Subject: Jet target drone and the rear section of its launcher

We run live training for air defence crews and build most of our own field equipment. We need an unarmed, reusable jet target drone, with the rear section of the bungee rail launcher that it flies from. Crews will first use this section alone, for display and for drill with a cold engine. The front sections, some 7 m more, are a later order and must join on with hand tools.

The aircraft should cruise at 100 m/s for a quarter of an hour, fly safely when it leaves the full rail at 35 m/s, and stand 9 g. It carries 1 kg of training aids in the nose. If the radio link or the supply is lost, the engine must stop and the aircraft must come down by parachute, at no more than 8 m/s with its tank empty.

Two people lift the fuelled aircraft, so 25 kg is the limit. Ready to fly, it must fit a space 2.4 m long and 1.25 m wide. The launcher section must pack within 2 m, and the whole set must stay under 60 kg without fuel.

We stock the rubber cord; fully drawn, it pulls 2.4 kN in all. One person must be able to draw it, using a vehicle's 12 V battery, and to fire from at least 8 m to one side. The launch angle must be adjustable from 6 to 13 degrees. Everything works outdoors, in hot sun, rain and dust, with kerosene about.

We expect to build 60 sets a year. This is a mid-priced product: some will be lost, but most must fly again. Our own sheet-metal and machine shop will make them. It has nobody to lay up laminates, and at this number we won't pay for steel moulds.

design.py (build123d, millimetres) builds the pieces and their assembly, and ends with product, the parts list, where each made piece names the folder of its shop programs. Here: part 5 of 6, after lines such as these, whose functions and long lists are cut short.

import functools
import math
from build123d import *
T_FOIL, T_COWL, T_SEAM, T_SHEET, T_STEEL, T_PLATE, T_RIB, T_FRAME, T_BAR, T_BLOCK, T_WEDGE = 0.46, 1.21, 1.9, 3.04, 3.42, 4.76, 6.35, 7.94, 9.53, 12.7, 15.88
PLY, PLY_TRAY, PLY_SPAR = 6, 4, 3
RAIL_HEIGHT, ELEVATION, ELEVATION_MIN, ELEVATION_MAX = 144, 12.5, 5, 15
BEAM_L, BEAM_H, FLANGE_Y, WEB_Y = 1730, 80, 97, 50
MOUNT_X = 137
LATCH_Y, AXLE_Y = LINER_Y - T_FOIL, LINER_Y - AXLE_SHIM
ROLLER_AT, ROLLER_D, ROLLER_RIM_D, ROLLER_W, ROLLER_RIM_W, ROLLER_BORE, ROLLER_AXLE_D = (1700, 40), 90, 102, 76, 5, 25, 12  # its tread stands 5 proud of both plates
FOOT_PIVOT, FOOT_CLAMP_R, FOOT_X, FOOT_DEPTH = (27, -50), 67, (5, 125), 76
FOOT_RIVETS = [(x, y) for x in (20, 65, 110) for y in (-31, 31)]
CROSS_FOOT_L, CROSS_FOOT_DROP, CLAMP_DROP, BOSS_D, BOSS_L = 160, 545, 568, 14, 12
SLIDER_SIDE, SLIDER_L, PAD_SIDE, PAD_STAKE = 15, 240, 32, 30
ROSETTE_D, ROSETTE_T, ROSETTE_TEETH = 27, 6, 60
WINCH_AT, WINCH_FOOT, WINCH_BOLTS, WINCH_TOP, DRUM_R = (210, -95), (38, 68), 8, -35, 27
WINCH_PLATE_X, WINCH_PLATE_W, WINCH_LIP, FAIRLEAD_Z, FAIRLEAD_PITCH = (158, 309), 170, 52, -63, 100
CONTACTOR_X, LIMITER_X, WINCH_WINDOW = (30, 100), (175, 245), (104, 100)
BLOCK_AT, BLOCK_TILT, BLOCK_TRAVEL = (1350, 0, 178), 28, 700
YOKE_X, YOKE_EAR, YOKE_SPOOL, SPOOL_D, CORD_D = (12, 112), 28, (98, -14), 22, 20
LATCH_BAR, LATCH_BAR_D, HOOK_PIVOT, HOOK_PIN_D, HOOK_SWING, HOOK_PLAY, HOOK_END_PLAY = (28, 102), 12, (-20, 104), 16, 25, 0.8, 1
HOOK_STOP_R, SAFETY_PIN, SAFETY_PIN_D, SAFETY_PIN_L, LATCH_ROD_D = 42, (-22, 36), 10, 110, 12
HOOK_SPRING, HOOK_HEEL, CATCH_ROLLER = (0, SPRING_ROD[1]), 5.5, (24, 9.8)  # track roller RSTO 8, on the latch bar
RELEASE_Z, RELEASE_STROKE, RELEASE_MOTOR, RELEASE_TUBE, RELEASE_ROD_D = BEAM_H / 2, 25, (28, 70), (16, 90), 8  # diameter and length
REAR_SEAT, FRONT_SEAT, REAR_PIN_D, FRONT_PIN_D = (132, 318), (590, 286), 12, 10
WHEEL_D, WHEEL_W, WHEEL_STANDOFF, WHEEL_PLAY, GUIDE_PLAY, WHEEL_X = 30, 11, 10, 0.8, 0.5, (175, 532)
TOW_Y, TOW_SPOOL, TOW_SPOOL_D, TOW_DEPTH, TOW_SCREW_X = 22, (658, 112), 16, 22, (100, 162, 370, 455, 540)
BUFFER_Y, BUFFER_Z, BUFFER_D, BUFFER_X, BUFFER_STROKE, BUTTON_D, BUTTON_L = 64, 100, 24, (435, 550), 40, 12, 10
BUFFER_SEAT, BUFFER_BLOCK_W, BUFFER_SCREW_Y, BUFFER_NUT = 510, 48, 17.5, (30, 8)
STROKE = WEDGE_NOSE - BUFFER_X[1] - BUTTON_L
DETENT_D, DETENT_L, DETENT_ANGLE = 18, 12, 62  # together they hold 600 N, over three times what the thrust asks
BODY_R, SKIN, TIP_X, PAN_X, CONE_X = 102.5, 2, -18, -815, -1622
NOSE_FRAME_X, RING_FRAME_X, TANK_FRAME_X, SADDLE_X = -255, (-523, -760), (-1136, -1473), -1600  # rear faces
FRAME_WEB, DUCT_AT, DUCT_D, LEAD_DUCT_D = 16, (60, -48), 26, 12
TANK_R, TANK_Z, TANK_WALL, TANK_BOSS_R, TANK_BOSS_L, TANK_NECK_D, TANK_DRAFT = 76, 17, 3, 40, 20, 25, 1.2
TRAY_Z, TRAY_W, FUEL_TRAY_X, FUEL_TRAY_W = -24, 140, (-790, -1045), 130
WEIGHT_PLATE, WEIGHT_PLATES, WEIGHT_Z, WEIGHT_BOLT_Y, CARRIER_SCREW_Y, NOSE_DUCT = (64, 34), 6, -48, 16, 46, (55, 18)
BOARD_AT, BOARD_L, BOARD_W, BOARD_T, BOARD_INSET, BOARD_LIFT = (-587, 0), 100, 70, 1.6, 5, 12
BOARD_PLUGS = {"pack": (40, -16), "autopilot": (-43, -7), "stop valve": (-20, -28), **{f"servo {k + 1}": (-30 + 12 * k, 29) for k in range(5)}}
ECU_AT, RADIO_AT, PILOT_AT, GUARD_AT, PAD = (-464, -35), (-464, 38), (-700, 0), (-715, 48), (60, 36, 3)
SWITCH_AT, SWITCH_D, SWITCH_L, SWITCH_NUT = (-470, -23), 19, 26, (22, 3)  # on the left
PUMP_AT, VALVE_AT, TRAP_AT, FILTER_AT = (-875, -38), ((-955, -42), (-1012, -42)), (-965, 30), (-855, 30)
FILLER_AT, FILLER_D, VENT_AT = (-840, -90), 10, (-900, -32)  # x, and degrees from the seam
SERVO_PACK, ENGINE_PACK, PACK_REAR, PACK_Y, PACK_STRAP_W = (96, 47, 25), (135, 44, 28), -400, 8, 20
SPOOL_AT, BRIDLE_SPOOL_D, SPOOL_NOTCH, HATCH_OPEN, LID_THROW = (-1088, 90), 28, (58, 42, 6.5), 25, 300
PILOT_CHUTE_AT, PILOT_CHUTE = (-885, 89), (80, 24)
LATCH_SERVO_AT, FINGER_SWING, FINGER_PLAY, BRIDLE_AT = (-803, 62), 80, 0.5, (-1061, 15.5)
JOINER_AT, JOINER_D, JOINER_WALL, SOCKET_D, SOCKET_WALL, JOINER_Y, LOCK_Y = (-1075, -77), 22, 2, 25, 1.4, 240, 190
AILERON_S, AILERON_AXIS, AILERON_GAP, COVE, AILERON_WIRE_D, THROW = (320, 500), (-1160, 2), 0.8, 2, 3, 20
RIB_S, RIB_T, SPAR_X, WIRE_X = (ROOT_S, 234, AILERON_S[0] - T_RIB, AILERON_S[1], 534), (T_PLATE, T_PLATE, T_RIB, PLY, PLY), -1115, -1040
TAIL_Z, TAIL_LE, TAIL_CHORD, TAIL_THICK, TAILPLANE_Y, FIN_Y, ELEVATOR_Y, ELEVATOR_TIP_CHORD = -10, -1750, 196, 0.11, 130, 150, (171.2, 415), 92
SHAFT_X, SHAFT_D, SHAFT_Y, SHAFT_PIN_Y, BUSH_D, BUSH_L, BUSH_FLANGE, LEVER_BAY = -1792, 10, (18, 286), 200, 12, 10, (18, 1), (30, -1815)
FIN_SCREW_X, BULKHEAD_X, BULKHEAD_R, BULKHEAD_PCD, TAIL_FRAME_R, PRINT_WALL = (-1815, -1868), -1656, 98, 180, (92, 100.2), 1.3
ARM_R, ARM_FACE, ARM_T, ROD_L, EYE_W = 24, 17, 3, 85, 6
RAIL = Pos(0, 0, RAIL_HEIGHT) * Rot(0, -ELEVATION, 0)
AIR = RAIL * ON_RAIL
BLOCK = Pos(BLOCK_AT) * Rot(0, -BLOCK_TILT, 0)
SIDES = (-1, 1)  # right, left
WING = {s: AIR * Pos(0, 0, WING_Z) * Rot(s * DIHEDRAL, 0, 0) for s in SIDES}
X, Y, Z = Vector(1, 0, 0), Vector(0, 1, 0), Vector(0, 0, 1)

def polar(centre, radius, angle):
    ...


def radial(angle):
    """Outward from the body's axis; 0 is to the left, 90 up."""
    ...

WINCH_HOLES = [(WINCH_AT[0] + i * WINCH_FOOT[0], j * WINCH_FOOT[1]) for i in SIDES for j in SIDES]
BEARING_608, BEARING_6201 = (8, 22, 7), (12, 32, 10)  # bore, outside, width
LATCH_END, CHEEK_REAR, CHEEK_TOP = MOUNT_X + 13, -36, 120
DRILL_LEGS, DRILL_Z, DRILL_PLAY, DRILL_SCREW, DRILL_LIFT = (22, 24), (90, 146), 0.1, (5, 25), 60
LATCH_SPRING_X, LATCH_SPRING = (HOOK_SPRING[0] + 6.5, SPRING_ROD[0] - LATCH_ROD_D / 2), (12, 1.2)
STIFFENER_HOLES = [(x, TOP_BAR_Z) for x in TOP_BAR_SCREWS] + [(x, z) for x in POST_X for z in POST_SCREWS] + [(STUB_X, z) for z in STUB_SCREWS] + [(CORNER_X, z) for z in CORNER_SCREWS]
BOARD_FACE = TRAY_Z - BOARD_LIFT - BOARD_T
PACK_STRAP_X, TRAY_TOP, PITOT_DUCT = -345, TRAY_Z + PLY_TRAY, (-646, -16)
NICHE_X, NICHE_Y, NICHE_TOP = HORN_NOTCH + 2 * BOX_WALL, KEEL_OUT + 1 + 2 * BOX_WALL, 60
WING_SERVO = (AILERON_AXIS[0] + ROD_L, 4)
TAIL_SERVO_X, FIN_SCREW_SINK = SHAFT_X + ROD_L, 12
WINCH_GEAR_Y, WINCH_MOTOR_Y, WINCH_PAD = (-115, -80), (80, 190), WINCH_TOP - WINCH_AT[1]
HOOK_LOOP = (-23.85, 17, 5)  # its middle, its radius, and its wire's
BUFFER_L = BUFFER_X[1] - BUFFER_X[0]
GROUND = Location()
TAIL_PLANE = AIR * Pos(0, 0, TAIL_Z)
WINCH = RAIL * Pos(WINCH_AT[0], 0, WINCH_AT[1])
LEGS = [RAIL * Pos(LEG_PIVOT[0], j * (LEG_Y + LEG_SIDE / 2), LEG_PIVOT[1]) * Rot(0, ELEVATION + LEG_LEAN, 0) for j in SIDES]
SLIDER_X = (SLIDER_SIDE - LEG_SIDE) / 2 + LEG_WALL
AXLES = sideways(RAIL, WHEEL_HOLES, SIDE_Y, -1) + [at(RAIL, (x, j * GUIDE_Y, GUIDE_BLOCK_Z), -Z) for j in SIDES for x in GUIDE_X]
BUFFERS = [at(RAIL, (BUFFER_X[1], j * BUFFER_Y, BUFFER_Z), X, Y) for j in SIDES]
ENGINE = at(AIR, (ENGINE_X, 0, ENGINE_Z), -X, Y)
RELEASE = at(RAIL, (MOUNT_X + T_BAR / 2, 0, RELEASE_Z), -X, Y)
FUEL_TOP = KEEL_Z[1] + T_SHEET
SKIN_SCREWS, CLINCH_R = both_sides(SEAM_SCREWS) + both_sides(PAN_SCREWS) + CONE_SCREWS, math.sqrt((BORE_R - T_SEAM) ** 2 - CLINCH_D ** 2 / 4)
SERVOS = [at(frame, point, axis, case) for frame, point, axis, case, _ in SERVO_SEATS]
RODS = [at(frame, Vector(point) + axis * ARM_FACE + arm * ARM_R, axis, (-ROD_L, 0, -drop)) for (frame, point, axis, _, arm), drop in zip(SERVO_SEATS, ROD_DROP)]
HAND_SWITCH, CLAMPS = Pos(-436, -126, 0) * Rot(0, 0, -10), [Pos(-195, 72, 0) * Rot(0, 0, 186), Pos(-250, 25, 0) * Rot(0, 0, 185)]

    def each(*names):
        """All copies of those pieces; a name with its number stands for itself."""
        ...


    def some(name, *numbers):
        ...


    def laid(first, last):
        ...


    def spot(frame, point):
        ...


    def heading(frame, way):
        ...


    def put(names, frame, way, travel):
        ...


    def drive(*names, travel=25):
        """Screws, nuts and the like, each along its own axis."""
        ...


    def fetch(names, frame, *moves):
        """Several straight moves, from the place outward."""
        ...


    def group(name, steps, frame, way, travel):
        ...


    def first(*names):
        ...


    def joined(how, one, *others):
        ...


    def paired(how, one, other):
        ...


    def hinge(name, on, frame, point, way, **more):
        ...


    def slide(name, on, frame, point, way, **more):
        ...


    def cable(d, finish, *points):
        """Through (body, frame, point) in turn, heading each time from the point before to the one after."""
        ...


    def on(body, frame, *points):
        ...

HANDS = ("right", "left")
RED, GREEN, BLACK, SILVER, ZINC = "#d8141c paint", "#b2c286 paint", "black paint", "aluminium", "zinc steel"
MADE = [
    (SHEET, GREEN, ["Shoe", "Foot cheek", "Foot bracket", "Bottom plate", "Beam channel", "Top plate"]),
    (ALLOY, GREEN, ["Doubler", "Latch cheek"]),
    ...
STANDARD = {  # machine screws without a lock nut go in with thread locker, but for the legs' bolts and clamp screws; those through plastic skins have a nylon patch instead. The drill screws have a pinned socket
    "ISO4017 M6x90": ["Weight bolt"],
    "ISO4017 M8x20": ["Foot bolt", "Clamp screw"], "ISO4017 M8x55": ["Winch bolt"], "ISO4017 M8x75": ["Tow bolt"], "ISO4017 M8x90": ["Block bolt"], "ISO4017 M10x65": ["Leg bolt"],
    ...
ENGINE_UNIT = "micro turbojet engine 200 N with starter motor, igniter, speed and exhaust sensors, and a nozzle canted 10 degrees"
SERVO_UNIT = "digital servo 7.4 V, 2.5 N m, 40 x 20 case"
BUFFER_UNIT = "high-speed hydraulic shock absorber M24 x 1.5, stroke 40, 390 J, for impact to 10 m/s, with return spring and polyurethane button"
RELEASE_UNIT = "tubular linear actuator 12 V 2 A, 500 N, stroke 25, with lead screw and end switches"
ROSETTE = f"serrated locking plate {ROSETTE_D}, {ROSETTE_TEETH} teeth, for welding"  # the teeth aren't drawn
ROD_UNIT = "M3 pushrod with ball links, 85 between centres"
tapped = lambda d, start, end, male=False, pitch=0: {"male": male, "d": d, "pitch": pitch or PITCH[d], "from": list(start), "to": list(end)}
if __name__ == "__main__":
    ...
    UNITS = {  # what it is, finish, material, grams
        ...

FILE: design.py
        "Release actuator": (RELEASE_UNIT, SILVER, "aluminium", 240), "Release rod": (RELEASE_UNIT, "stainless steel", "stainless steel", 40), "Release nut": ("lock nut M16 x 1, 22 across", ZINC, "steel", 10),
        "Catch roller": ("needle track roller RSTO 8, 12 x 24 x 9.8", "steel", "steel", 21), "Roller shim": ("shim ring DIN 988 8 x 14 x 0.5", "steel", "steel", 0.4),
        "Lug rosette": (ROSETTE, ZINC, "steel", 22), "Leg rosette": (ROSETTE, BLACK, "steel", 22),
        "Frame nut": ("pronged T-nut M4 x 6", ZINC, "steel", 2), "Draw nut": ("all-metal lock nut ISO 7042 M5", "stainless steel", "stainless steel", 1.4),
        "Tank pad": ("ring of closed-cell nitrile foam, 14 thick, self-adhesive", "black foam", "foam", 6),
        "Parachute guard": ("parachute release controller with its own 7.4 V 0.5 Ah battery, protection and thermistor; fires on command or on loss of supply or signal", "#b01820 plastic", "ABS", 45),
        "Main switch": ("sealed key switch 19 mm, two poles, 12 V 30 A", "black plastic", "PA6", 30), "Switch nut": ("panel nut M19 x 1", "brass", "brass", 3),
        "Pilot chute": ("pilot chute 0.4 m with ejector spring, 60 N as packed", "#e8d820 fabric", "fabric", 50),
        "Plus clamp": ("battery clamp 200 A with 100 A fuse", "#c0281e plastic", "steel", 70), "Minus clamp": ("battery clamp 200 A", "#4a1420 plastic", "steel", 60),
        "Winch hook": ("winch hook 1/4 inch", ZINC, "steel", 190), "Pull strap": ("hook pull strap, webbing", "#b01824 fabric", "fabric", 15),
        "Leg cap": ("ribbed tube plug 20 x 20", "black plastic", "HDPE", 3), "Safety pin": ("ball lock pin 10, grip 100", "stainless steel", "stainless steel", 105),
        "Buffer": (BUFFER_UNIT, "blackened steel", "steel", 250), "Buffer rod": (BUFFER_UNIT, "chrome", "steel", 40), "Buffer nut": ("lock nut M24 x 1.5, 30 across", "blackened steel", "steel", 20),
        "Detent": ("bumper 18 x 12, polyurethane 90 Shore A bonded on a steel core with M6 thread", "black rubber", "rubber", 7),
        "Tank stopper": ("expanding tank stopper for kerosene, with clamp screw, vent riser and felt clunk", "black rubber", "rubber FKM", 28), "Board spacer": ("hexagon standoff M3 x 12, tapped through", "brass", "brass", 2),
        "Engine controller": ("turbine controller 11.1 V", "black plastic", "ABS", 70), "Foam pad": ("self-adhesive damping pad", "dark grey foam", "foam", 2),
        "Radio": ("command receiver 5 V with inside aerial", "dark grey plastic", "ABS", 45), "Autopilot": ("autopilot 5 V with inertial unit, satellite receiver and airspeed sensor", "#e07818 plastic", "ABS", 90),
        "Servo pack": ("LiPo battery 7.4 V 5 Ah, 96 x 47 x 25, with protection and thermistor", "#2050a0 plastic", "PVC", 215), "Engine pack": ("LiPo battery 11.1 V 4 Ah with protection, thermistor and 30 A fuse in its lead", "#2050a0 plastic", "PVC", 350),
        "Servo pack strap": ("hook-and-loop strap 20 x 200", "black fabric", "fabric", 4), "Engine pack strap": ("hook-and-loop strap 20 x 180", "black fabric", "fabric", 4),
        "Fuel pump": ("kerosene gear pump 6 V 15 W", SILVER, "aluminium", 110), "Fuel valve": ("solenoid fuel valve 6 to 8.4 V 2.5 W, shut without power", "brass", "brass", 30),
        "Air trap": ("air trap 125 ml with a filling port", "clear", "PP", 45), "Fuel filter": ("inline fuel filter in its spring clip", SILVER, "aluminium", 12),
        "Fuel filler": ("self-sealing fuel coupling 10, with flange", SILVER, "aluminium", 6), "Heat mat": ("ceramic fibre mat 2 mm, good to 1200 C, die-cut", "white fabric", "felt", 9),
        "Airspeed probe": ("pitot probe 6 x 165", "dark grey paint", "stainless steel", 20), "Parachute": ("parachute 9 m2, reefed by a slider, packed in its container", "#e86a10 fabric", "fabric", 1200),
        "Engine": (ENGINE_UNIT, "blackened steel", "stainless steel", 1500), "Engine rotor": (ENGINE_UNIT, "stainless steel", "stainless steel", 350),
        "Shaft bush": ("flanged polymer bush 10 x 12 x 10", "#d8c878 plastic", "acetal (POM)", 0.7),
        "Servo": (SERVO_UNIT, "black plastic", "PA6", 68), "Servo output": (SERVO_UNIT, "steel", "steel", 2.5),
        "Servo arm": ("servo arm 24 mm, 25 teeth", "#2858b8 paint", "aluminium", 4), "Pushrod": (ROD_UNIT, "steel", "steel", 8), "Link ball": (ROD_UNIT, "brass", "brass", 0.9),
    }
    pieces = {name: {"folder": name.lower().replace(" ", "_"), "material": material, "finish": finish} for material, finish, names in MADE for name in names}
    pieces |= {name: {"bought": size} for size, names in STANDARD.items() for name in names}
    pieces |= {name: {"bought": what, "finish": finish, "material": material, "grams": grams} for name, (what, finish, material, grams) in UNITS.items()}
    for name, finish in (("Rivet", GREEN), ("Lip rivet", BLACK), *[(name, "blackened steel") for name in ("Doubler screw", "Cheek screw", "Mount screw", "Yoke screw")]):
        pieces[name]["finish"] = finish
    pieces["Winch frame"]["threads"] = [tapped(8, (x - WINCH_AT[0], y, WINCH_PAD), (x - WINCH_AT[0], y, WINCH_PAD - 17)) for x, y in WINCH_HOLES]
    pieces["Engine strap"]["flexible"] = True
    pieces["Buffer"]["threads"] = [tapped(BUFFER_D, (0, 0, 0), (0, 0, -BUFFER_L), True, 1.5)]
    pieces["Buffer nut"]["threads"] = [tapped(BUFFER_D, (0, 0, 0), (0, 0, BUFFER_NUT[1]), pitch=1.5)]
    pieces["Detent"]["threads"] = [tapped(6, (0, 0, 0), (0, 0, DETENT_L))]
    pieces["Release actuator"]["threads"] = [tapped(RELEASE_TUBE[0], (0, 0, 0), (0, 0, RELEASE_TUBE[1]), True, 1)]
    pieces["Release nut"]["threads"] = [tapped(RELEASE_TUBE[0], (0, 0, 0), (0, 0, 6), pitch=1)]
    pieces["Main switch"]["threads"] = [tapped(SWITCH_D, (0, 0, 0), (0, 0, -SWITCH_L), True, 1)]
    pieces["Switch nut"]["threads"] = [tapped(SWITCH_D, (0, 0, 0), (0, 0, SWITCH_NUT[1]), pitch=1)]
    pieces["Frame nut"]["threads"] = [tapped(4, (0, 0, 1), (0, 0, -PLY))]
    pieces["Draw nut"]["threads"] = [tapped(5, (0, 0, 0), (0, 0, 5))]
    pieces["Board spacer"]["threads"] = [tapped(3, (0, 0, 0), (0, 0, BOARD_LIFT))]
    pieces["Servo output"]["threads"] = [tapped(3, (0, 0, 15.5), (0, 0, 8.5))]
    pieces["Servo arm"]["threads"] = [tapped(3, (ARM_R, 0, ARM_FACE), (ARM_R, 0, ARM_FACE - ARM_T))]

    SERVO_NAMES = ["right aileron servo", "left aileron servo", "right elevator servo", "left elevator servo", "hatch latch"]
    SURFACES = ["right aileron", "left aileron", "right elevator", "left elevator"]
    WHEELS = range(1, len(AXLES) + 1)
    ROLLING = {1: 1, 3: 1, 5: -1, 7: -1}  # the wheels on top of the beam, and which way each turns
    moving = {
        "roller": each("Roller", "Roller bearing outer"), "winch": each("Winch drum"), "cord block": laid("Eye plate", "Pull strap"), "latch": each("Latch hook"), "safety pin": each("Safety pin"),
        "release": each("Release rod"), "catch roller": each("Catch roller"), "engine": each("Engine rotor"), "hatch": each("Lid frame", "Pilot chute", "Hatch lid", "Lid screw"),
        **{f"wheel {k}": [f"Wheel-{k}", f"Wheel bearing outer-{k}"] for k in WHEELS},
        **{name: [f"{piece}-{k}" for piece in ("Servo output", "Servo arm", "Arm screw", "Link ball", "Link screw", "Link nut")[:6 if k < 5 else 3]] for k, name in enumerate(SERVO_NAMES, 1)},
        **{f"{name} rod": [f"Pushrod-{k}"] for k, name in enumerate(SURFACES, 1)},
    }
    for k, hand in enumerate(HANDS, 1):
        moving[f"{hand} leg"] = [f"{piece}-{k}" for piece in ("Leg", "Leg rosette", "Leg bush", "Leg cap", "Cross foot", "Clamp boss", "Clamp screw")]
        moving[f"{hand} buffer"] = [f"Buffer rod-{k}"]
        moving[f"{hand} drill stop"] = [f"Drill stop-{k}", f"Drill screw-{k}"]
        moving[f"{hand} slider"] = [f"Leg slider-{k}", f"Leg pad-{k}"]
        moving[f"{hand} aileron"] = [f"{hand.title()} aileron-1", f"Aileron horn-{k}", f"Link ball-{k + 4}", f"Link screw-{k + 4}", f"Link nut-{k + 4}"]
        moving[f"{hand} elevator"] = [f"{piece}-{k}" for piece in ("Elevator", "Elevator shaft", "Elevator pin", "Elevator lever", "Lever screw")] + [f"Link ball-{k + 6}", f"Link screw-{k + 6}"]
    lying = each("Hand switch", "Firing box", "Plus clamp", "Minus clamp")
    rest = lambda a, b: [copy for copy in laid(a, b) if copy not in lying and not any(copy in body for body in moving.values())]
    bodies = {"foot": laid("Shoe", "Foot nut") + lying, "elevation": rest("Foot bracket", "Safety pin"), "carriage": rest("Side frame", "Detent screw"), "aircraft": rest("Keel rail", "Link screw"), **moving}

    TOOTH, LID_WAY = 360 / ROSETTE_TEETH, X.rotate(Axis.Y, -HATCH_OPEN)
    RAISED, SPLAYED, FOLDED, FLOWN = ELEVATION_MAX - ELEVATION, -11 * TOOTH, 12 * TOOTH, 2800
    SQUEEZED = {f"{hand} buffer": BUFFER_STROKE for hand in HANDS}
    UNSTOPPED = {f"{hand} drill stop": DRILL_LIFT for hand in HANDS}
    joints = [
        hinge("elevation", "foot", RAIL, FOOT_PIVOT, -Y, range=[ELEVATION_MIN - ELEVATION, RAISED], holds_by=["Foot nut-2", "Foot bracket-1"], after={f"{hand} leg": SPLAYED for hand in HANDS}),
        # Each leg locks every 6 degrees on its serrated plates, and folds along the beam. Below 12.5 degrees the legs are splayed forward, at 5 by eleven teeth; the sliders take up the rest
        *[hinge(f"{hand} leg", "elevation", leg, (0, 0, 0), Y, holds_by=[f"Lug rosette-{k}", f"Leg rosette-{k}"], after={"elevation": RAISED, "aircraft": FLOWN}) for k, (hand, leg) in enumerate(zip(HANDS, LEGS), 1)],
        *[slide(f"{hand} slider", f"{hand} leg", leg, (SLIDER_X, 0, -CLAMP_DROP), -Z, range=[0, SLIDER_L], comes_out=True, holds_by=[f"Clamp screw-{k}", f"Leg slider-{k}"], after={f"{hand} leg": FOLDED})
          for k, (hand, leg) in enumerate(zip(HANDS, LEGS), 1)],
        hinge("roller", "elevation", RAIL, ROLLER_AT, Y),
        hinge("winch", "elevation", RAIL, WINCH_AT, -Y, range=[0, round(math.degrees(BLOCK_TRAVEL / DRUM_R))]),
        slide("cord block", "foot", GROUND, BLOCK_AT, -X, range=[0, BLOCK_TRAVEL + 1]),  # it has no guide, but hangs between the rope and the cord
        slide("safety pin", "elevation", RAIL, SAFETY_PIN, Y, range=[0, SAFETY_PIN_L], comes_out=True),
        hinge("latch", "elevation", RAIL, HOOK_PIVOT, Y, range=[0, HOOK_SWING], after={"safety pin": SAFETY_PIN_L}),
        slide("release", "elevation", RELEASE, Z * RELEASE_TUBE[1], Z, range=[0, RELEASE_STROKE], after={"safety pin": SAFETY_PIN_L}),
        *[slide(f"{hand} drill stop", "elevation", RAIL, (CHEEK_REAR, j * (LATCH_Y + T_PLATE / 2), CHEEK_TOP), Z, range=[0, DRILL_LIFT], comes_out=True,
                holds_by=[f"Latch cheek-{k}", f"Drill screw-{k}"]) for k, (hand, j) in enumerate(zip(HANDS, SIDES), 1)],
        # Three falls of cord, 800 N each at full draw, give the carriage 8.5 m/s on this one section: it is for display and for drill with a cold engine. Flight needs 35 m/s, and front sections longer than 7 m.
        # For that the drill stops, the leg lugs with their legs, and the roller are unscrewed, which clears the track; the next section's spigot goes between the doublers and is pinned to the catch lugs.
        slide("carriage", "elevation", RAIL, (WHEEL_X[0], BEAM_H), X, range=[0, STROKE], holds_by="load", after={"safety pin": SAFETY_PIN_L, "release": RELEASE_STROKE, **UNSTOPPED, **SQUEEZED}),
        hinge("catch roller", "carriage", RAIL, LATCH_BAR, Y),
        *[slide(name, "carriage", place, (0, 0, 0), -Z, range=[0, BUFFER_STROKE], holds_by="load") for name, place in zip(SQUEEZED, BUFFERS)],
        *[hinge(f"wheel {k}", "carriage", axle, Z * (WHEEL_STANDOFF + BEARING_608[2] / 2), Z) for k, axle in zip(WHEELS, AXLES)],
        slide("aircraft", "carriage", RAIL, REAR_SEAT, X, range=[0, FLOWN], comes_out=True),  # it leaves the seats after 25 mm and then flies free
        hinge("engine", "aircraft", ENGINE, Z * 180, Z),
        *[hinge(name, "aircraft", servo, Z * 8, Z, range=[-THROW, THROW] if name != "hatch latch" else [0, FINGER_SWING]) for name, servo in zip(SERVO_NAMES, SERVOS)],
        *[hinge(f"{name} rod", f"{name} servo", place, Z * (EYE_W / 2), Z) for name, place in zip(SURFACES, RODS)],
        *[hinge(f"{hand} aileron", "aircraft", WING[j], (AILERON_AXIS[0], j * sum(AILERON_S) / 2, AILERON_AXIS[1]), Y * j) for hand, j in zip(HANDS, SIDES)],
        *[hinge(f"{hand} elevator", "aircraft", TAIL_PLANE, (SHAFT_X, j * 100, 0), -Y * j) for hand, j in zip(HANDS, SIDES)],
        {**slide("hatch", "aircraft", AIR, SPOOL_AT, LID_WAY, range={"turn": [0, HATCH_OPEN], "slide": [0, LID_THROW]}, comes_out=True, holds_by="load",
                 after={"hatch latch": FINGER_SWING, "hatch.turn": HATCH_OPEN}), "type": "turn-slide", "about": heading(AIR, -Y)},
    ]

    RIB_NAMES = ["Root rib", "Socket rib", "Servo rib", "Outer rib", "Tip rib"]
    FRAMES = ["Ring frame", "Tank frame", "Tank hoop"]
    skin_nuts = lambda test: [f"Skin nut-{k}" for k, (x, a) in enumerate(SKIN_SCREWS, 1) if test(x, radial(a).Y)]
    CLINCHED = {"Right seam strap": skin_nuts(lambda x, y: x > CONE_X and y < 0), "Left seam strap": skin_nuts(lambda x, y: x > CONE_X and y > 0),
                "Tail ring": skin_nuts(lambda x, y: x < CONE_X), "Bottom plate": each("Contactor nut")}
    PRESSED = [("Nose frame", "Frame nut", (1, 2)), ("Tank hoop", "Frame nut", (3, 4)), ("Battery ledge", "Ledge insert", (1, 2)), ("Bay ledge", "Ledge insert", (3, 4))]
    TAIL_SHELLS = ("Right tail shell", "Left tail shell")
    joins = [
        *joined("weld", "Shoe", "Foot cheek"),  # TIG fillets; those round the sliders are dressed flush
        *[[f"Lug base-{k}", lug, "weld"] for k, lug in enumerate(each("Leg lug", "Catch lug"), 1)],
        *paired("weld", "Leg", "Cross foot"), *paired("weld", "Leg", "Clamp boss"), *paired("weld", "Leg slider", "Leg pad"), *paired("press", "Leg", "Leg cap"),
        *paired("weld", "Leg", "Leg bush"), *paired("weld", "Leg", "Leg rosette"), *paired("weld", "Leg lug", "Leg spacer"), *paired("weld", "Leg spacer", "Lug rosette"),
        *joined("press", "Roller", "Roller bearing outer"), *paired("press", "Wheel", "Wheel bearing outer"),
        *[join for sheet, nuts in CLINCHED.items() for join in joined("press", sheet, *nuts)],
        *joined("linked", "Winch hook", "Eye plate"), *joined("tie", "Pull strap", "Winch hook"),
        *joined("glue", "Keel rail", "Ring frame-2", "Tank frame", "Tank hoop", "Tail saddle", "Fuel tray"),  # epoxy throughout the airframe
        *[join for strap in ("Right seam strap", "Left seam strap") for join in joined("glue", strap, *FRAMES, "Tail saddle", "Upper shell", "Lower shell")],
        *joined("glue", "Upper shell", *FRAMES, "Nose frame", "Tail ring", "Parachute box", "Nose tip", "Nose lap"),
        *joined("glue", "Lower shell", "Ring frame", "Nose frame", "Nose tip", "Nose lap", "Pan lap", "Battery ledge", "Bay ledge"),
        *joined("glue", "Avionics tray", "Nose frame", "Ring frame", "Foam pad", "Pack fence"), *joined("glue", "Tail saddle", "Tail ring"), *joined("glue", "Tank retainer", "Tank pad"),
        *joined("glue", "Keel rail-1", "Pan lug-1", "Pan lug-2"), *joined("glue", "Keel rail-2", "Pan lug-3", "Pan lug-4"),
        *[join for piece, name, numbers in PRESSED for join in joined("press", piece, *some(name, *numbers))],
        *joined("glue", "Fuel tray", "Fuel filter"),  # the clip is bonded, and the filter snaps into it
        *[[pad, unit, "glue"] for pad, unit in zip(each("Foam pad"), each("Radio", "Autopilot", "Engine controller", "Parachute guard"))], ["Nose tip-1", "Airspeed probe-1", "glue"], ["Tank-1", "Tank stopper-1", "press"],
        *joined("tie", "Servo pack strap", "Servo pack", "Avionics tray"), *joined("tie", "Engine pack strap", "Engine pack", "Avionics tray"),
        *joined("glue", "Wing joiner", "Joiner plug"),
        *joined("glue", "Heat mat", "Belly pan", "Heat shield"), *joined("glue", "Pylon baffle", "Keel rail"),  # silicone for high heat
        *joined("glue", "Belly pan", "Fuel filler", "Right fairing", "Left fairing"), ["Right fairing-1", "Lug plate-1", "glue"], ["Left fairing-1", "Lug plate-2", "glue"],
        ["Lid frame-1", "Pilot chute-1", "glue"], ["Box floor-1", "Parachute box-1", "rests"], ["Parachute-1", "Box floor-1", "rests"], *joined("clamp", "Engine strap", "Engine"),
        *joined("glue", "Tailplane", *TAIL_SHELLS), *joined("glue", "Tail frame", *TAIL_SHELLS), *joined("glue", "Tail lap", *TAIL_SHELLS),
        *joined("glue", "Tail bulkhead", "Servo plate"),
        *joined("press", "Tailplane", "Shaft bush-1", "Shaft bush-2"),
        ["Fin-1", "Shaft bush-3", "press"], ["Fin-2", "Shaft bush-4", "press"], *paired("press", "Elevator", "Elevator pin"), *paired("press", "Elevator shaft", "Elevator pin"),
    ]
    for k, hand in enumerate(("Right", "Left"), 1):
        ribs = [f"{name}-{k}" for name in RIB_NAMES]
        inner = [*ribs, f"Spar-{k}", f"Rear spar-{k}", f"{hand} nose strip"]
        joins += [*joined("glue", f"Spar-{k}", *ribs), *joined("glue", f"Rear spar-{k}", *ribs[2:4]), *joined("glue", f"Wing socket-{k}", *ribs[:2]),
                  *joined("glue", f"{hand} upper skin", *inner, f"{hand} lower skin"), *joined("glue", f"{hand} lower skin", *inner),  # the skins meet on the lands of their trailing edges
                  [f"Aileron wire-{k}", f"{hand} wing tip-1", "glue"], [f"{hand} aileron-1", f"Aileron horn-{k}", "glue"], [f"{hand} tail blend-1", f"{hand} tail shell-1", "glue"]]

    def servo_steps(k):
        """Onto the piece that carries it, with its arm."""
        return [put([f"Servo-{k}", f"Servo output-{k}"], SERVOS[k - 1], Z, 45), *drive(*some("Servo screw", *range(4 * k - 3, 4 * k + 1))), *drive(f"Servo arm-{k}"), *drive(f"Arm screw-{k}")]

    def clinched(sheet, frame, way, travel):
        return group(sheet.lower(), [first(sheet), *drive(*CLINCHED[sheet], travel=10)], frame, way, travel)

    def studded(k, frame, way, travel):
        """A frame or ledge with its nuts or inserts."""
        piece, name, numbers = PRESSED[k]
        return group(piece.lower(), [first(piece), *drive(*some(name, *numbers), travel=10)], frame, way, travel)

    def pushrod(k):
        return [f"Pushrod-{k}", *some("Link ball", k, k + 4)]

    def wheel_steps(k):
        wheel = [first(f"Wheel-{k}"), put([f"Wheel bearing outer-{k}", f"Wheel bearing inner-{k}"], AXLES[k - 1], Z, 15)]
        return [*drive(f"Wheel spacer-{k}", travel=15), *group(f"wheel {k}", wheel, AXLES[k - 1], Z, 15), *drive(f"Wheel screw-{k}", travel=27)]

    def leg_steps(k, j):
        leg = LEGS[k - 1]
        tube_steps = [first(f"Leg-{k}"), put(f"Cross foot-{k}", leg, Y * j, 30), *drive(f"Clamp boss-{k}"), put(f"Leg bush-{k}", leg, Z, 30), put(f"Leg rosette-{k}", leg, -Y * j, 20), *drive(f"Leg cap-{k}"),
                      *group(f"slider {k}", [first(f"Leg pad-{k}"), put(f"Leg slider-{k}", leg, Z, 30)], leg, -Z, SLIDER_L + 10), *drive(f"Clamp screw-{k}")]
        return [*group(f"leg {k}", tube_steps, leg, Y * j, 40), *drive(f"Leg bolt-{k}", travel=70)]

    def lug_steps(k, lug):
        way, rosette = (Z, [*drive(f"Leg spacer-{k}", travel=40), *drive(f"Lug rosette-{k}")]) if k < 3 else (-Z, [])
        return group(f"lug {k}", [first(f"Lug base-{k}"), put(lug, RAIL, way, 30), *rosette], RAIL, way, 30)

    def wing_steps(k, j):
        hand, wing = HANDS[k - 1].title(), WING[j]
        steps = [first(f"Spar-{k}"), *group(f"servo rib {k}", [first(f"Servo rib-{k}"), *servo_steps(k)], wing, Z, 50),
                 put([f"Outer rib-{k}", f"Tip rib-{k}"], wing, Z, 50), put(f"Socket rib-{k}", wing, -Y * j, 120), put(f"Root rib-{k}", wing, -Y * j, 20), put(f"Wing socket-{k}", AIR, -Y * j, 120),
                 put(f"{hand} nose strip", wing, X, 30), put(f"Rear spar-{k}", wing, Z, 40), put(f"{hand} lower skin", wing, -Z, 50), put(f"{hand} upper skin", wing, Z, 50),
                 *group(f"aileron {k}", [first(f"{hand} aileron"), put(f"Aileron horn-{k}", wing, -Z, 40)], wing, -X, 120),
                 *group(f"wing tip {k}", [first(f"{hand} wing tip"), put(f"Aileron wire-{k}", wing, -Y * j, 20)], wing, Y * j, 240),
                 *drive(*some("Tip screw", 2 * k - 1, 2 * k)), put(f"{hand} servo cover", wing, -Z, 30), *drive(*some("Cover screw", 2 * k - 1, 2 * k)),
                 put(pushrod(k), wing, -Z, 20), *drive(*some("Link screw", k, k + 4), travel=16), *drive(*some("Link nut", k, k + 4), travel=8)]
        return [*group(f"wing {k}", steps, AIR, Y * j, 130), *drive(f"Wing lock screw-{k}", travel=30)]

    def tail_servo_steps(k):
        return [first(f"Servo plate-{k}"), *servo_steps(k + 2), *drive(*pushrod(k + 2)), *drive(f"Link screw-{k + 2}"), *drive(f"Link nut-{k + 2}", travel=8),
                put(f"Elevator lever-{k}", AIR, Y * SIDES[k - 1], 20), *drive(f"Link screw-{k + 6}")]

    def elevator_steps(k, j):
        return [put(f"{HANDS[k - 1].title()} tail blend", AIR, Y * j, 260), *group(f"fin {k}", [first(f"Fin-{k}"), put(f"Shaft bush-{k + 2}", AIR, Y * j, 20)], AIR, Y * j, 170), *drive(*some("Fin screw", 2 * k - 1, 2 * k), travel=55),
                put(f"Elevator-{k}", AIR, Y * j, 130), *drive(f"Elevator pin-{k}")]

    carriage = [
        first("Front cross member"), put("Tow bar-1", RAIL, -Z, 40), put("Tow bar-2", RAIL, -Z, 40), put("Rear cross member", RAIL, Z, 30),
        *[put(some("Buffer block", k, k + 2), RAIL, -Z, 40) for k in (1, 2)], *drive("Deck screw"),
        *[put([f"Buffer-{k}", f"Buffer rod-{k}"], RAIL, X, 130) for k in (1, 2)], *drive("Buffer nut", travel=100),
        put("Tow spool", RAIL, Z, 40), *drive("Tow bolt", travel=80), *drive("Tow nut"),
        *[step for k, j in enumerate(SIDES, 1) for step in group(f"side {k}", [
            first(f"Side frame-{k}"), put([f"Top bar-{k}", f"Rear post-{k}", f"Corner post-{k}", *some("Post", 2 * k - 1, 2 * k)], RAIL, Y * j, 30),
            put(f"Rear seat-{k}", RAIL, -Y * j, 30), *drive(*some("Seat screw", 2 * k - 1, 2 * k)),
            *[step for n in (2 * k - 1, 2 * k) for step in group(f"guide {n}", [first(f"Guide block-{n}"), *wheel_steps(n + 8)], RAIL, Y * j, 40)],
            *drive(*each("Stiffener screw")[(k - 1) * len(STIFFENER_HOLES):k * len(STIFFENER_HOLES)], *some("Guide screw", *range(4 * k - 3, 4 * k + 1))),
            *[step for n in range(4 * k - 3, 4 * k + 1) for step in wheel_steps(n)]], RAIL, Y * j, 60)],
        *drive("Frame screw"),
    ]
    tail_servos = [first("Tail frame"), put("Tail bulkhead", AIR, X, 20), *drive("Bulkhead screw"), *[step for k in (1, 2) for step in group(f"tail servo {k}", tail_servo_steps(k), AIR, -X, 30)]]
    tail = [  # the linkage is finished in the open, on a jig, before the shells close round it
        first("Tailplane"), *[put(f"Shaft bush-{k}", AIR, -Y * j, 15) for k, j in enumerate(SIDES, 1)], *group("tail servos", tail_servos, AIR, X, 120),
        *drive("Elevator shaft", travel=130), *drive("Lever screw"),
        *group("right tail shell", [first(TAIL_SHELLS[0]), put("Tail lap", AIR, Y, 20)], AIR, -Y, 300), put(TAIL_SHELLS[1], AIR, Y, 300),
        *[step for k, j in enumerate(SIDES, 1) for step in elevator_steps(k, j)],
    ]
    fuel = [first("Fuel tray"), *drive("Fuel pump", "Fuel valve", "Air trap", "Fuel filter", travel=50), *drive("Tray screw", travel=40)]
    latch_servo = [first("Latch bracket"), put(["Servo-5", "Servo output-5"], AIR, Z, 45), *drive("Shelf screw")]
    chute = [first("Parachute box"), put("Box floor", AIR, Z, 110), {"group": "latch servo", "steps": latch_servo}, fetch(["@latch servo"], AIR, -X * 40, Z * 80), *drive("Bracket screw"),
             put("Parachute", AIR, Z, 110)]
    lid = [{"group": "lid frame", "steps": [first("Lid frame"), put("Pilot chute", AIR, -Z, 30)]},
           {**put("@lid frame", AIR, LID_WAY, 60), "turn": {"at": spot(AIR, SPOOL_AT), "axis": heading(AIR, -Y), "angle": HATCH_OPEN}}, fetch(["Servo arm-5"], AIR, Z * 3.5, X * 35), *drive("Arm screw-5")]
    top = [first("Upper shell"), put("Tank chock", AIR, -Z, 110), *drive(*some("Top screw", 3, 4)), put("Nose lap", AIR, -Z, 20)]
    bottom = [first("Lower shell"), *studded(2, AIR, Z, 110), *studded(3, AIR, Z, 110), put("Pan lap", AIR, Z, 110), *drive("Main switch", travel=35), put("Switch nut", AIR, -radial(SWITCH_AT[1]), 30)]
    weights = [first("Weight carrier"), *drive("Weight bolt", travel=95), *[put(plate, AIR, X, 95) for plate in each("Balance weight")], *drive("Weight nut")]
    engine = [first("Engine", "Engine rotor"), *[put(some("Engine strap", 2 * k - 1, 2 * k), AIR, Y * j, 70) for k, j in enumerate(SIDES, 1)],
              *[put(some("Strap pad", 2 * k + 3, 2 * k + 4), AIR, Y * j, 20) for k, j in enumerate(SIDES, 1)], *drive("Draw bolt"), *drive("Draw nut")]
    aircraft = [
        first("Ring frame-2"), put("Keel rail", AIR, -Z, 190), put(["Tail saddle", "Tank frame"], AIR, Z, 60), *studded(1, AIR, Z, 60), put("Bridle spool", AIR, Z, 40), *drive("Spool screw"),
        *[put(some("Pan lug", 2 * k - 1, 2 * k), AIR, Y * j, 30) for k, j in enumerate(SIDES, 1)],
        *group("fuel tray", fuel, AIR, Z, 60), *clinched("Right seam strap", AIR, -Y, 30), *clinched("Left seam strap", AIR, Y, 30), put("Ring frame-1", AIR, X, 120),
        put("Avionics tray", AIR, X, 520), put("Pack fence", AIR, -Z, 90), *drive("Board spacer", travel=90), *drive("Spacer screw"), *studded(0, AIR, X, 30),
        *clinched("Tail ring", AIR, -X, 50), *group("parachute box", chute, AIR, Z, 130), *lid, *group("upper shell", top, AIR, Z, 130), *drive(*some("Top screw", 1, 2)),
        *group("lower shell", bottom, AIR, -Z, 120), *drive("Nose tip"), *drive("Airspeed probe", travel=50),
        *group("tank", [first("Tank"), *drive("Tank stopper", travel=340)], AIR, -X, 560),  # through the open tail
        *group("tank retainer", [first("Tank retainer"), put("Tank pad", AIR, X, 20)], AIR, -X, 200), *drive("Retainer screw", travel=200),
        {"group": "weights", "steps": weights}, fetch(["@weights"], AIR, -X * 122, -Z * 90), *[fetch([screw], AIR, -X * 30, -Z * 70) for screw in each("Weight screw")],  # all through the bay
        *drive("Foam pad", travel=90), *drive("Engine controller", "Radio", "Autopilot", "Parachute guard", "Power board", travel=90), *drive("Board screw", travel=70),
        *drive("Servo pack", "Engine pack", travel=90), {"put": each("Servo pack strap", "Engine pack strap"), "in_place": "threaded"},
        put(["Battery cover", "Bay cover"], AIR, -Z, 50), *drive("Bay screw"), put("Hatch lid", AIR, Z, 50), *drive("Lid screw"),
        *group("belly pan", [first("Belly pan"), put("Heat mat", AIR, -Z, 20), put("Heat shield", AIR, -Z, 20), *drive("Fuel filler"),
                             *[put(f"{hand.title()} fairing", AIR, Y * j, 80) for hand, j in zip(HANDS, SIDES)]], AIR, -Z, 160),
        *group("tail", tail, AIR, -X, 40), *drive("Skin screw", "Pan screw"),
        *[step for k in (1, 2) for step in group(f"lug plate {k}", [first(f"Lug plate-{k}"), *drive(f"Lug washer-{k}"), *drive(f"Lug pin-{k}"), *drive(f"Lug pin screw-{k}")], AIR, -Z, 60)],
        *group("joiner", [first("Wing joiner"), *[put(f"Joiner plug-{k}", AIR, Y * j, 70) for k, j in enumerate(SIDES, 1)]], AIR, Y, 500), put("Drag rod", AIR, Y, 500),
        put("Bar collar", AIR, -Z, 30), put("Launch bar", AIR, Y, 240), *drive("Collar screw"), put("Pylon baffle", AIR, -Z, 60), put("Pylon spacer", AIR, -Z, 50),
        *group("engine", engine, AIR, -Z, 40), *[put(some("Strap pad", 2 * k - 1, 2 * k), AIR, Y * j, 20) for k, j in enumerate(SIDES, 1)], *drive("Strap screw"),
        *group("nacelle", [first("Nacelle"), put("Intake lip", AIR, X, 60), *drive("Lip rivet")], AIR, X, 420), *drive("Pylon screw"), put("Exhaust cone", AIR, -X, 110), *drive("Cowl screw"),
        *[step for k, j in enumerate(SIDES, 1) for step in wing_steps(k, j)],
    ]
    release = [first("Release mount"), put(["Release actuator", "Release rod"], RAIL, X, 150), *drive("Release nut", travel=130)]
    latch = [
        first("Latch cheek-1"), put(["Latch pin", "Latch rod"], RAIL, Y, 30), put("Latch sleeve-1", RAIL, Y, 90), put("Latch hook", RAIL, Y, 60), put("Latch sleeve-2", RAIL, Y, 50),
        *group("release", release, RAIL, Y, 90), put("Latch cheek-2", RAIL, Y, 20), *drive("Latch pin screw"), put("Latch spring", RAIL, -Z, 50),
    ]
    bearing = lambda k: put([f"Roller bearing outer-{k}", f"Roller bearing inner-{k}"], RAIL, Y * SIDES[k - 1], 15)
    roller = [first("Roller"), bearing(1), put("Roller sleeve", RAIL, Y, 80), bearing(2), put("Roller axle", RAIL, Y, 90), *drive("Roller spacer")]
    cord_block = [first("Eye plate"), put("Yoke", BLOCK, Y, 40), *drive("Yoke screw"), *drive("Yoke nut"), put("Block spool", BLOCK, X, 40), *drive("Block bolt", travel=95), *drive("Block nut"),
                  {"put": ["Winch hook-1"], "turn": {"at": spot(Pos(BLOCK_AT), X * HOOK_LOOP[0]), "axis": [0, 0, 1], "angle": 95}, "from": [-1, 0, 0], "travel": 50},
                  {"put": ["Pull strap-1"], "in_place": "tied"}]
    rivets = each("Rivet")
    beam = [
        first("Bottom plate"), *drive("Contactor nut"), put("Foot bracket", RAIL, -Z, 20), *drive(*rivets[:len(FOOT_RIVETS)]), put("Beam channel", RAIL, Z, 20), put("Top plate", RAIL, Z, 20), *drive(*rivets[len(FOOT_RIVETS):]),
        put("Doubler", RAIL, X, 190), *drive("Doubler screw"), *group("roller", roller, RAIL, X, 90), put("Roller shim", RAIL, X, 60), *drive("Roller screw"),
        *drive("Contactor", "Load limiter", travel=80), *drive("Contactor screw", "Limiter screw", travel=80), *drive("Winch spacer"),
        *group("winch plate", [first("Winch plate"), *drive("Fairlead"), *drive("Fairlead screw"), *drive("Fairlead nut")], RAIL, -Z, 60),
        put(["Winch frame", "Winch drum", "Winch motor", "Winch knob", "Winch knob cap"], RAIL, -Z, 80), *[fetch(some("Winch bolt", k, k + 2), RAIL, Z * 56, Y * j * 45) for k, j in enumerate(SIDES, 1)],
        *group("latch", latch, RAIL, -X, 230), put("Latch shim", RAIL, -X, 190), *drive("Cheek screw", "Mount screw", "Latch rod screw"),
    ]
    order = [
        first("Shoe"), put("Foot cheek", GROUND, Z, 30), *group("beam", beam, RAIL, Z, 120), *drive("Foot bolt"), *[fetch(some("Foot nut", 2 * k - 1, 2 * k), RAIL, -Y * j * 13, -Z * 40, -X * 120) for k, j in enumerate(SIDES, 1)],
        *group("carriage", carriage, RAIL, X, 1750), put("Catch sleeve", RAIL, Z, 40), put("Catch roller", RAIL, Z, 40), put("Latch bar", RAIL, Y, 240),
        *[put(f"Stay-{k}", RAIL, Y * j, 20) for k, j in enumerate(SIDES, 1)], *drive("Stay screw"),
        *drive("Safety pin", travel=SAFETY_PIN_L + 10),
        put("Drill stop", RAIL, Z, DRILL_LIFT), *drive("Drill screw", travel=30),
        *[step for k, lug in enumerate(each("Leg lug", "Catch lug"), 1) for step in lug_steps(k, lug)],
        *drive("Lug screw"), *[fetch(some("Lug nut", *range(3 * k + 1, 3 * k + 4)), RAIL, Z * (12 if k > 1 else -12), Y * SIDES[k % 2] * 25) for k in range(4)],
        *[step for k, j in enumerate(SIDES, 1) for step in leg_steps(k, j)],
        *group("aircraft", aircraft, RAIL, X, 1100), *drive("Detent"), *drive("Detent screw"),  # the detents go in once the aircraft is loaded
        *group("cord block", cord_block, GROUND, Z, 50), put(lying, GROUND, Z, 50),
    ]

    def twin(d, *points):
        """A red and a black core, side by side."""
        return [cable(d, finish, *[(body, frame, Vector(p) + Vector(0, j, j) * 0.4 * d) for body, frame, p in points]) for j, finish in zip(SIDES, (RED_LEAD, BLACK_LEAD))]

    def triple(*points):
        """Supply, return and signal."""
        return [*twin(1.3, *points), cable(1.3, SERVO_LEAD, *[(body, frame, Vector(p) + Vector(0.6, 0.6, -0.6)) for body, frame, p in points])]

    def hank(centre, radius, turns, start, low, rise):
        """Spare length, coiled on the floor."""
        return on("foot", GROUND, *[(*polar(centre, radius - 0.5 * k, start + 60 * k), low + rise * k / 6) for k in range(int(6 * turns) + 1)])

    def twist(start, end, radius, turns, phase):
        """One of two strands laid round each other."""
        start, end, steps = Vector(start), Vector(end), int(4 * turns)
        return [start + (end - start) * k / steps + Y.rotate(Axis((0, 0, 0), end - start), phase + 90 * k) * radius for k in range(steps + 1)]

    def round_tow_spool(y, *angles):
        return [(x, y, z) for a in angles for x, z in [polar(TOW_SPOOL, (TOW_SPOOL_D + CORD_D) / 2, a)]]

    def round_block_spool(z, *angles):
        return [(*polar(YOKE_SPOOL, (SPOOL_D + CORD_D) / 2, a), z) for a in angles]

    def plug(name):
        """Up onto that socket of the power board, which hangs face down."""
        x, y = BOARD_AT[0] + BOARD_PLUGS[name][0], BOARD_AT[1] - BOARD_PLUGS[name][1]
        return [(x, y, BOARD_FACE - z) for z in (2, 18)]

    def ducts(j, *frames):
        return [(x + PLY / 2 + i * 12, j * DUCT_AT[0], DUCT_AT[1] - 3) for x in frames for i in (1, -1)]

    inside = lambda *points: on("aircraft", AIR, *points)
    pole = lambda i, j: X * (SWITCH_AT[0] - 5 * i) + radial(SWITCH_AT[1] + 3 * j) * (BODY_R - SWITCH_L)
    RED_LEAD, BLACK_LEAD, YELLOW_LEAD, GREY_LEAD, SERVO_LEAD, HOSE, CORD = "#b01820 rubber", "black rubber", "#c8b820 rubber", "#9a9aa0 rubber", "#c86a1e plastic", "#d8c840 plastic", "#38343a fabric"
    BRIDLE = "#d8c070 fabric"
    KNOT, TAIL_KNOT, HANK = ((700, 0, 124), (830, 0, 140)), ((150, -14, -4), (265, -14, 32)), (-265, 175)
    FALLS = [[(1462, 8, 120), (1610, 0, 150), (1700, 0, 132), (1744, 0, 80), (1754, 0, 20), (1716, 4, -56), (1620, 12, -159)],
             [(1415, -22, 135), (1529, -21, 161), (1649, -21, 170), (1722, -21, 145), (1755, -21, 88), (1754, -21, 27), (1714, -21, -36), (1637, -21, -86)],
             [(1462, 22, 150), (1599, 21, 161), (1689, 21, 147), (1746, 21, 96), (1757, 21, 28), (1725, 21, -48), (1656, 8, -106)]]
    to_floor = lambda y: on("elevation", RAIL, (50, y, -43), (30, y, -58), (-15, y, -66))
    servo_way = lambda k, j, lane: [*plug(f"servo {k}"), (-655, j * 40 + lane, -66), (-720, j * 56 + lane, -54), (-757, j * 60 + lane, -51), (-800, j * 69 + lane, -46), (-1000, j * 70 + lane, -46)]
    ECU_REAR, VALVE_TOP = ECU_AT[0] - 39, FUEL_TOP + 36
    from_ecu = lambda y, lane: [(ECU_REAR, y, -38), (-510, -54 + lane, -41), (-520, -57 + lane, -44), (-640, -56 + lane, -46), (-757, -57 + lane, -42)]

    # Launcher: 12 V, 80 A from a vehicle's battery, through the fused plus clamp and the minus clamp to the reversing contactor, and on the yellow and blue leads to the winch motor.
    #   The hand switch feeds the contactor's coils by the grey lead: let go, the winch stops and its brake holds. The load limiter in the yellow lead ends the draw at 2.4 kN.
    #   12 V, 2 A behind a 5 A fuse at the contactor go by the red lead of four 1.5 mm2 cores to the firing box and back to the release actuator: pressed it runs out, let go it runs home.
    #   The safety pin is drawn before the engine starts, and the box is carried 10 m to one side, out of the jet and the cords' line; fewer turns of its lead are drawn
    # Aircraft: the key switch parts the plus leads of both packs. 7.4 V, 10 A from the servo pack, behind its 15 A fuse on the power board: four servos (2.5 A each at stall, 3 A fuses),
    #   the parachute guard (3 A fuse) and the stop valve (0.3 A). 5 V, 0.3 A from the board's regulator: autopilot and radio.
    #   11.1 V, 20 A from the engine pack, fused in its lead, to the turbine controller: pump, main valve, and the loom to starter, igniter and sensors.
    #   Stop: the board holds the stop valve open only while the autopilot's run line is high; without it the engine dies.
    #   The guard drives the latch servo from its own battery; armed at launch, it frees the parachute on command, and also when the board's supply or the autopilot's pulses fail.
    #   The servo leads part at plugs in the wing roots and at the tail joint, and are drawn unbroken
    # Fuel: tank, air trap, filter, pump, stop valve, main valve, engine. It is filled through the coupling and the air trap, and vents on the left of the belly.
    cables = [
        cable(CORD_D, CORD, *on("carriage", RAIL, (868, 0, 151), *twist(*KNOT, 9, 1.5, 90)[::-1], *round_tow_spool(-10.5, 90, 180, 270), *twist(*KNOT, 9, 1.5, 270)[:-1], (860, 0, 118), (940, 0, 104)),
              *on("elevation", RAIL, *FALLS[0]), *on("cord block", BLOCK, (226, 12, -9), (145, 9, -6), *round_block_spool(4, 90), *round_block_spool(14, 180), *round_block_spool(25, 270), (175, -30, 55)),
              *on("elevation", RAIL, *FALLS[1][::-1]), *on("carriage", RAIL, (1088, -25, 97), (867, -25, 94), (730, -8, 92), *round_tow_spool(10.5, 270, 180), (655, 18, 172), (720, 25, 193), (820, 25, 186), (956, 25, 164)),
              *on("elevation", RAIL, *FALLS[2]), *on("cord block", BLOCK, *twist(*TAIL_KNOT, 9, 1, 0)[::-1], *round_block_spool(-20, 90, 180, 270), *twist(*TAIL_KNOT, 9, 1, 180))),
        cable(CORD_D + 1, "#d88a48 plastic", *on("cord block", BLOCK, *[Vector(TAIL_KNOT[1]) + Vector(k * 10, -9 - k * 3, k * 3) for k in (0, 1)])),  # the cap on its end
        cable(5, "steel", *on("winch", WINCH, (0, 0, 0)), *on("elevation", RAIL, (WINCH_AT[0] + 10, 0, WINCH_AT[1] + DRUM_R), (WINCH_PLATE_X[1] + 8, 0, FAIRLEAD_Z - 4)),
              *on("cord block", GROUND, (725, 0, 134), (980, 0, 134), (1223, 0, 156), (BLOCK_AT[0] - 88, 0, BLOCK_AT[2]))),
        cable(18, "black fabric", *on("cord block", GROUND, (725, 0, 134), (980, 0, 134), (1223, 0, 156))),  # the rope's sleeve
        cable(7, RED_LEAD, *on("foot", HAND_SWITCH, (16, 112, 12), (45, 118, 5)), *on("foot", GROUND, (-345, 15, 4), (-330, 90, 4)), *hank(HANK, 50, 4, 190, 4, 7),
              *on("foot", GROUND, (-250, 110, 32), (-170, 85, 5), (-75, -6, 4)), *to_floor(-13)[::-1]),
        *twin(2, *on("elevation", RAIL, (92, -16, -20), (125, -22, -18), (MOUNT_X + 10, -26, -4), (MOUNT_X + 24, -26, 22), (215, -22, 36), (232, -8, RELEASE_Z), (MOUNT_X + T_BAR / 2 + RELEASE_MOTOR[1], 0, RELEASE_Z))),
        cable(6, GREY_LEAD, *on("foot", HAND_SWITCH, (14, 60, 12), (45, 30, 4)), *on("foot", GROUND, (-361, -130, 4), (-300, -122, 4)), *hank((-230, -62), 50, 3, 270, 4, 6),
              *on("foot", GROUND, (-150, -45, 4), (-60, -20, 4)), *to_floor(-20)[::-1]),
        cable(7, RED_LEAD, *on("foot", CLAMPS[0], (76, 15, 8), (110, 10, 5)), *hank(HANK, 62, 1, 200, 5, 4), *on("foot", GROUND, (-260, 112, 10), (-175, 98, 5), (-70, 5, 5)), *to_floor(-6)[::-1]),
        cable(7, BLACK_LEAD, *on("foot", CLAMPS[1], (76, -15, 8), (110, -30, 5)), *hank(HANK, 72, 5, 190, 14, 7), *on("foot", GROUND, (-270, 110, 44), (-165, 105, 12), (-70, 15, 5)), *to_floor(3)[::-1]),

        cable(7, YELLOW_LEAD, *on("elevation", RAIL, (92, 10, -22), (140, -8, -18), (LIMITER_X[0] + 8, -12, -14))),
        *[cable(7, finish, *start, *on("foot", GROUND, (-70, y + 18, 5), (-150, 110, 5)), *hank(HANK, radius, 2, 0, low, 12), *on("foot", GROUND, (-120, 225, 10), (60, 175, 30)),
                *on("elevation", WINCH, (-95, 165, z), (-52, 165, z)))
          for finish, start, y, radius, low, z in ((YELLOW_LEAD, on("elevation", RAIL, (LIMITER_X[0] + 8, 13, -14), (135, 28, -18), (50, 31, -26), (-15, 28, -62)), 11, 92, 30, 12),
                                                   ("#283878 rubber", to_floor(19), 19, 84, 5, -12))],
        *[cable(2.2, finish, *inside(*way)) for finish, way in (
            (BLACK_LEAD, [(PACK_REAR, 28, -41), (-414, 28, -45), (-450, 26, -54), (-520, 20, -52), (-535, 18, -62), *plug("pack")[::-1]]),
            (RED_LEAD, [(PACK_REAR, 40, -41), (-420, 52, -48), (-450, 63, -44), pole(-1, 1)]),
            (RED_LEAD, [pole(1, 1), (-490, 60, -48), (-506, 34, -52), (-520, 23, -50), (-535, 21, -62), *[(x, y + 3, z) for x, y, z in plug("pack")[::-1]]]))],
        *[cable(2.6, finish, *inside(*way)) for finish, way in (
            (BLACK_LEAD, [(PACK_REAR, -36, -42), (-412, -36, -40), (ECU_AT[0] + 39, -36, -38)]),
            (RED_LEAD, [(PACK_REAR, -20, -44), (-412, -10, -50), (-424, 36, -56), (-455, 58, -52), pole(-1, -1)]),
            (RED_LEAD, [pole(1, -1), (-470, 52, -56), (-440, 10, -58), (-416, -22, -50), (ECU_AT[0] + 39, -28, -38)]))],
        cable(4.5, GREY_LEAD, *inside(*plug("autopilot"), (-640, 7, -68), (-660, 7, -68), (-674, 7, -58), (-675, 7, -45))),  # eight cores
        *triple(*inside((RADIO_AT[0] - 32, 50, -36), (-508, 55, -40), (-520, 58, -45), (-640, 52, -42), (-664, 38, -37), (PILOT_AT[0] + 28, 25, -36))),
        *triple(*inside(*from_ecu(-52, -8)[:3], (-640, -50, -38), (-690, -42, -36), (PILOT_AT[0], -25, -36))),
        *[core for k, j in enumerate(SIDES, 1) for core in triple(*inside(*servo_way(k, j, 3 * j), (WIRE_X - 2, j * 70, -62)),
                                                                  *on("aircraft", WING[j], *[(WIRE_X, j * s, 4) for s in (84, 130, 245)], (WING_SERVO[0] + 30, j * 298, WING_SERVO[1])))],
        *[core for k, j in enumerate(SIDES, 3) for core in triple(*inside(*servo_way(k, j, 0), *ducts(j, *TANK_FRAME_X, SADDLE_X), (BULKHEAD_X + PLY / 2, j * (DUCT_AT[0] - 6), DUCT_AT[1]),
                                                                          (-1667, j * 57, -32), (TAIL_SERVO_X + 30, j * 58, TAIL_Z)))],
        *triple(*inside(*plug("servo 5"), (-600, -10, -72), (-650, 30, -66), (-676, 48, -42), (GUARD_AT[0] + 23, GUARD_AT[1], -35))),
        *triple(*inside((GUARD_AT[0] - 23, 42, -35), (-746, 32, -42), (-757, 24, -46), (-778, 32, -30), (-784, 42, 10), (-800, 38, 32), (LATCH_SERVO_AT[0], 30, 40))),
        *twin(1.4, *inside(*plug("stop valve"), (-640, 22, -64), (-720, 15, -52), (-757, 14, -44), (-800, -6, -30), (-920, -22, -16), (*VALVE_AT[0], VALVE_TOP))),
        *twin(1.4, *inside(*from_ecu(-46, -2), (-830, -58, -22), (-985, -54, -14), (*VALVE_AT[1], VALVE_TOP))),
        *twin(1.6, *inside(*from_ecu(-40, 4), (-815, -46, -38), (PUMP_AT[0] + 30, PUMP_AT[1] - 6, FUEL_TOP + 22))),
        cable(6, BLACK_LEAD, *inside((ECU_REAR, -22, -38), (-511, -23, -44), (-520, -24, -50), (-545, -28, -68), (-660, -24, -74), (-730, -14, -58), (-757, -12, -51), (-810, -10, -53), (-1060, -10, -52),
                                     (-1133, -8, -56), (-1160, -6, -72), (-1194, -4, -100), (-1200, -4, -147))),
        *[cable(6, HOSE, *inside(*way)) for way in (
            [(-1107, 7, TANK_Z), (-1088, 7, 9), (-1076, 7, -14), (-1058, 8, -30), (-1042, 24, -35), (TRAP_AT[0] - 55, TRAP_AT[1], FUEL_TOP + 23)],
            [(TRAP_AT[0] + 65, TRAP_AT[1], FUEL_TOP + 23), (FILTER_AT[0] - 26, FILTER_AT[1], FUEL_TOP + 12)],
            [(FILTER_AT[0] + 26, FILTER_AT[1], FUEL_TOP + 12), (-806, 22, -44), (-798, -4, -41), (-812, -30, -42), (PUMP_AT[0] + 30, PUMP_AT[1], FUEL_TOP + 14)],
            [(FILLER_AT[0], 0, -BODY_R + 18), (-828, 2, -72), (-795, 4, -72), (-776, 6, -56), (-790, 8, -26), (-860, 16, -24), (TRAP_AT[0] + 55, TRAP_AT[1] - 6, FUEL_TOP + 38)])],
        *[cable(4, HOSE, *inside(*way)) for way in (
            [(PUMP_AT[0] - 30, PUMP_AT[1], FUEL_TOP + 14), (VALVE_AT[0][0] + 11, VALVE_AT[0][1], FUEL_TOP + 9)],
            [(x + i * 11, y, FUEL_TOP + 9) for (x, y), i in zip(VALVE_AT, SIDES)],
            [(VALVE_AT[1][0] - 11, VALVE_AT[1][1], FUEL_TOP + 9), (-1038, -32, -48), (-1049, -8, -45), (-1080, 4, -52), (-1133, 6, -57), (-1160, 8, -72), (-1194, 8, -100), (-1200, 8, -148)],
            [(-1107, -7, TANK_Z), (-1094, -8, 30), (-1096, -6, 56), (-1109, 8, 66), (-1111, 30, 60), (-1098, 50, 36), (-1080, 62, -10), (-960, 76, -24), (-912, 76, -30), *[X * VENT_AT[0] + radial(VENT_AT[1]) * r for r in (92, BODY_R + 4)]])],
        cable(4, "clear", *inside((TIP_X - 18, 0, 0), (-130, -16, 6), (-200, -48, 16), (NOSE_FRAME_X + PLY / 2, -NOSE_DUCT[0], NOSE_DUCT[1]), (-520, -30, 4), (-625, -17, -2), (*PITOT_DUCT, TRAY_Z), (PILOT_AT[0] + 41, -16, -36))),  # airspeed
        *[cable(5, BRIDLE, *inside(*[(BRIDLE_AT[0] + x, j * BRIDLE_AT[1], z) for x, z in ((22, NICHE_TOP - 2), (7, NICHE_TOP + 4), (0, NICHE_TOP - 10), (0, -40))],
                                   *[(x, j * BRIDLE_AT[1], z) for a in (0, -90, -180, -270) for x, z in [polar(JOINER_AT, JOINER_D / 2 + 2.5, a)]])) for j in SIDES],
        cable(3, BRIDLE, *on("hatch", AIR, (PILOT_CHUTE_AT[0], 0, PILOT_CHUTE_AT[1] - PILOT_CHUTE[1] / 2)), *inside((PILOT_CHUTE_AT[0] - 20, 0, 40))),  # pilot chute to canopy
    ]
    product = {
        "name": "Jet target drone on its bungee rail launcher",
        "yearly": 60,
        "balances": True,  # the aircraft flies off the rail
        "pieces": pieces,
        "bodies": bodies,
        "joins": joins,
        "joints": joints,
        "stops": [{"joint": "elevation", "at": ELEVATION_MIN - ELEVATION, "between": ["Foot bolt-2", "Foot bracket-1"]},
                  {"joint": "elevation", "at": ELEVATION_MAX - ELEVATION, "between": ["Foot bolt-2", "Foot bracket-1"]},
                  *[{"joint": "latch", "at": angle, "between": ["Latch hook-1", "Latch rod-1"]} for angle in (0, HOOK_SWING)],
                  {"joint": "carriage", "at": 0, "between": ["Latch bar-1", "Latch cheek-1"]}, {"joint": "carriage", "at": STROKE, "between": ["Buffer rod-1", "Leg lug-1"]},
                  {"joint": "aircraft", "at": 0, "between": ["Launch bar-1", "Rear seat-1"]}, {"joint": "safety pin", "at": 0, "between": ["Safety pin-1", "Latch cheek-2"]},
                  *[{"joint": f"{hand} slider", "at": 0, "between": [f"Leg pad-{k}", f"Leg-{k}"]} for k, hand in enumerate(HANDS, 1)],
                  *[{"joint": f"{hand} drill stop", "at": 0, "between": [f"Drill stop-{k}", f"Latch cheek-{k}"]} for k, hand in enumerate(HANDS, 1)],
                  {"joint": "hatch.turn", "at": 0, "between": ["Hatch lid-1", "Parachute box-1"]}, {"joint": "hatch.slide", "at": 0, "between": ["Lid frame-1", "Bridle spool-1"]}],
        "loops": [{"between": [f"{name} rod", name], "at": spot(place, (ROD_L, 0, EYE_W / 2)), "axis": heading(place, Z)} for name, place in zip(SURFACES, RODS)],
        "couples": [{"follows": "cord block", "drive": "winch", "ratio": round(math.radians(DRUM_R), 4), "cable": True}],
        "followers": [{"joint": "latch", "between": ["Latch hook-1", "Release rod-1"], "toward": -1}],
        "bends": [[detent, "Launch bar-1"] for detent in each("Detent")],
        "springs": [{"copy": "Latch spring-1", "from": ["latch", spot(RAIL, (LATCH_SPRING_X[0], HOOK_SPRING[1]))], "to": ["elevation", spot(RAIL, (LATCH_SPRING_X[1], HOOK_SPRING[1]))]}],
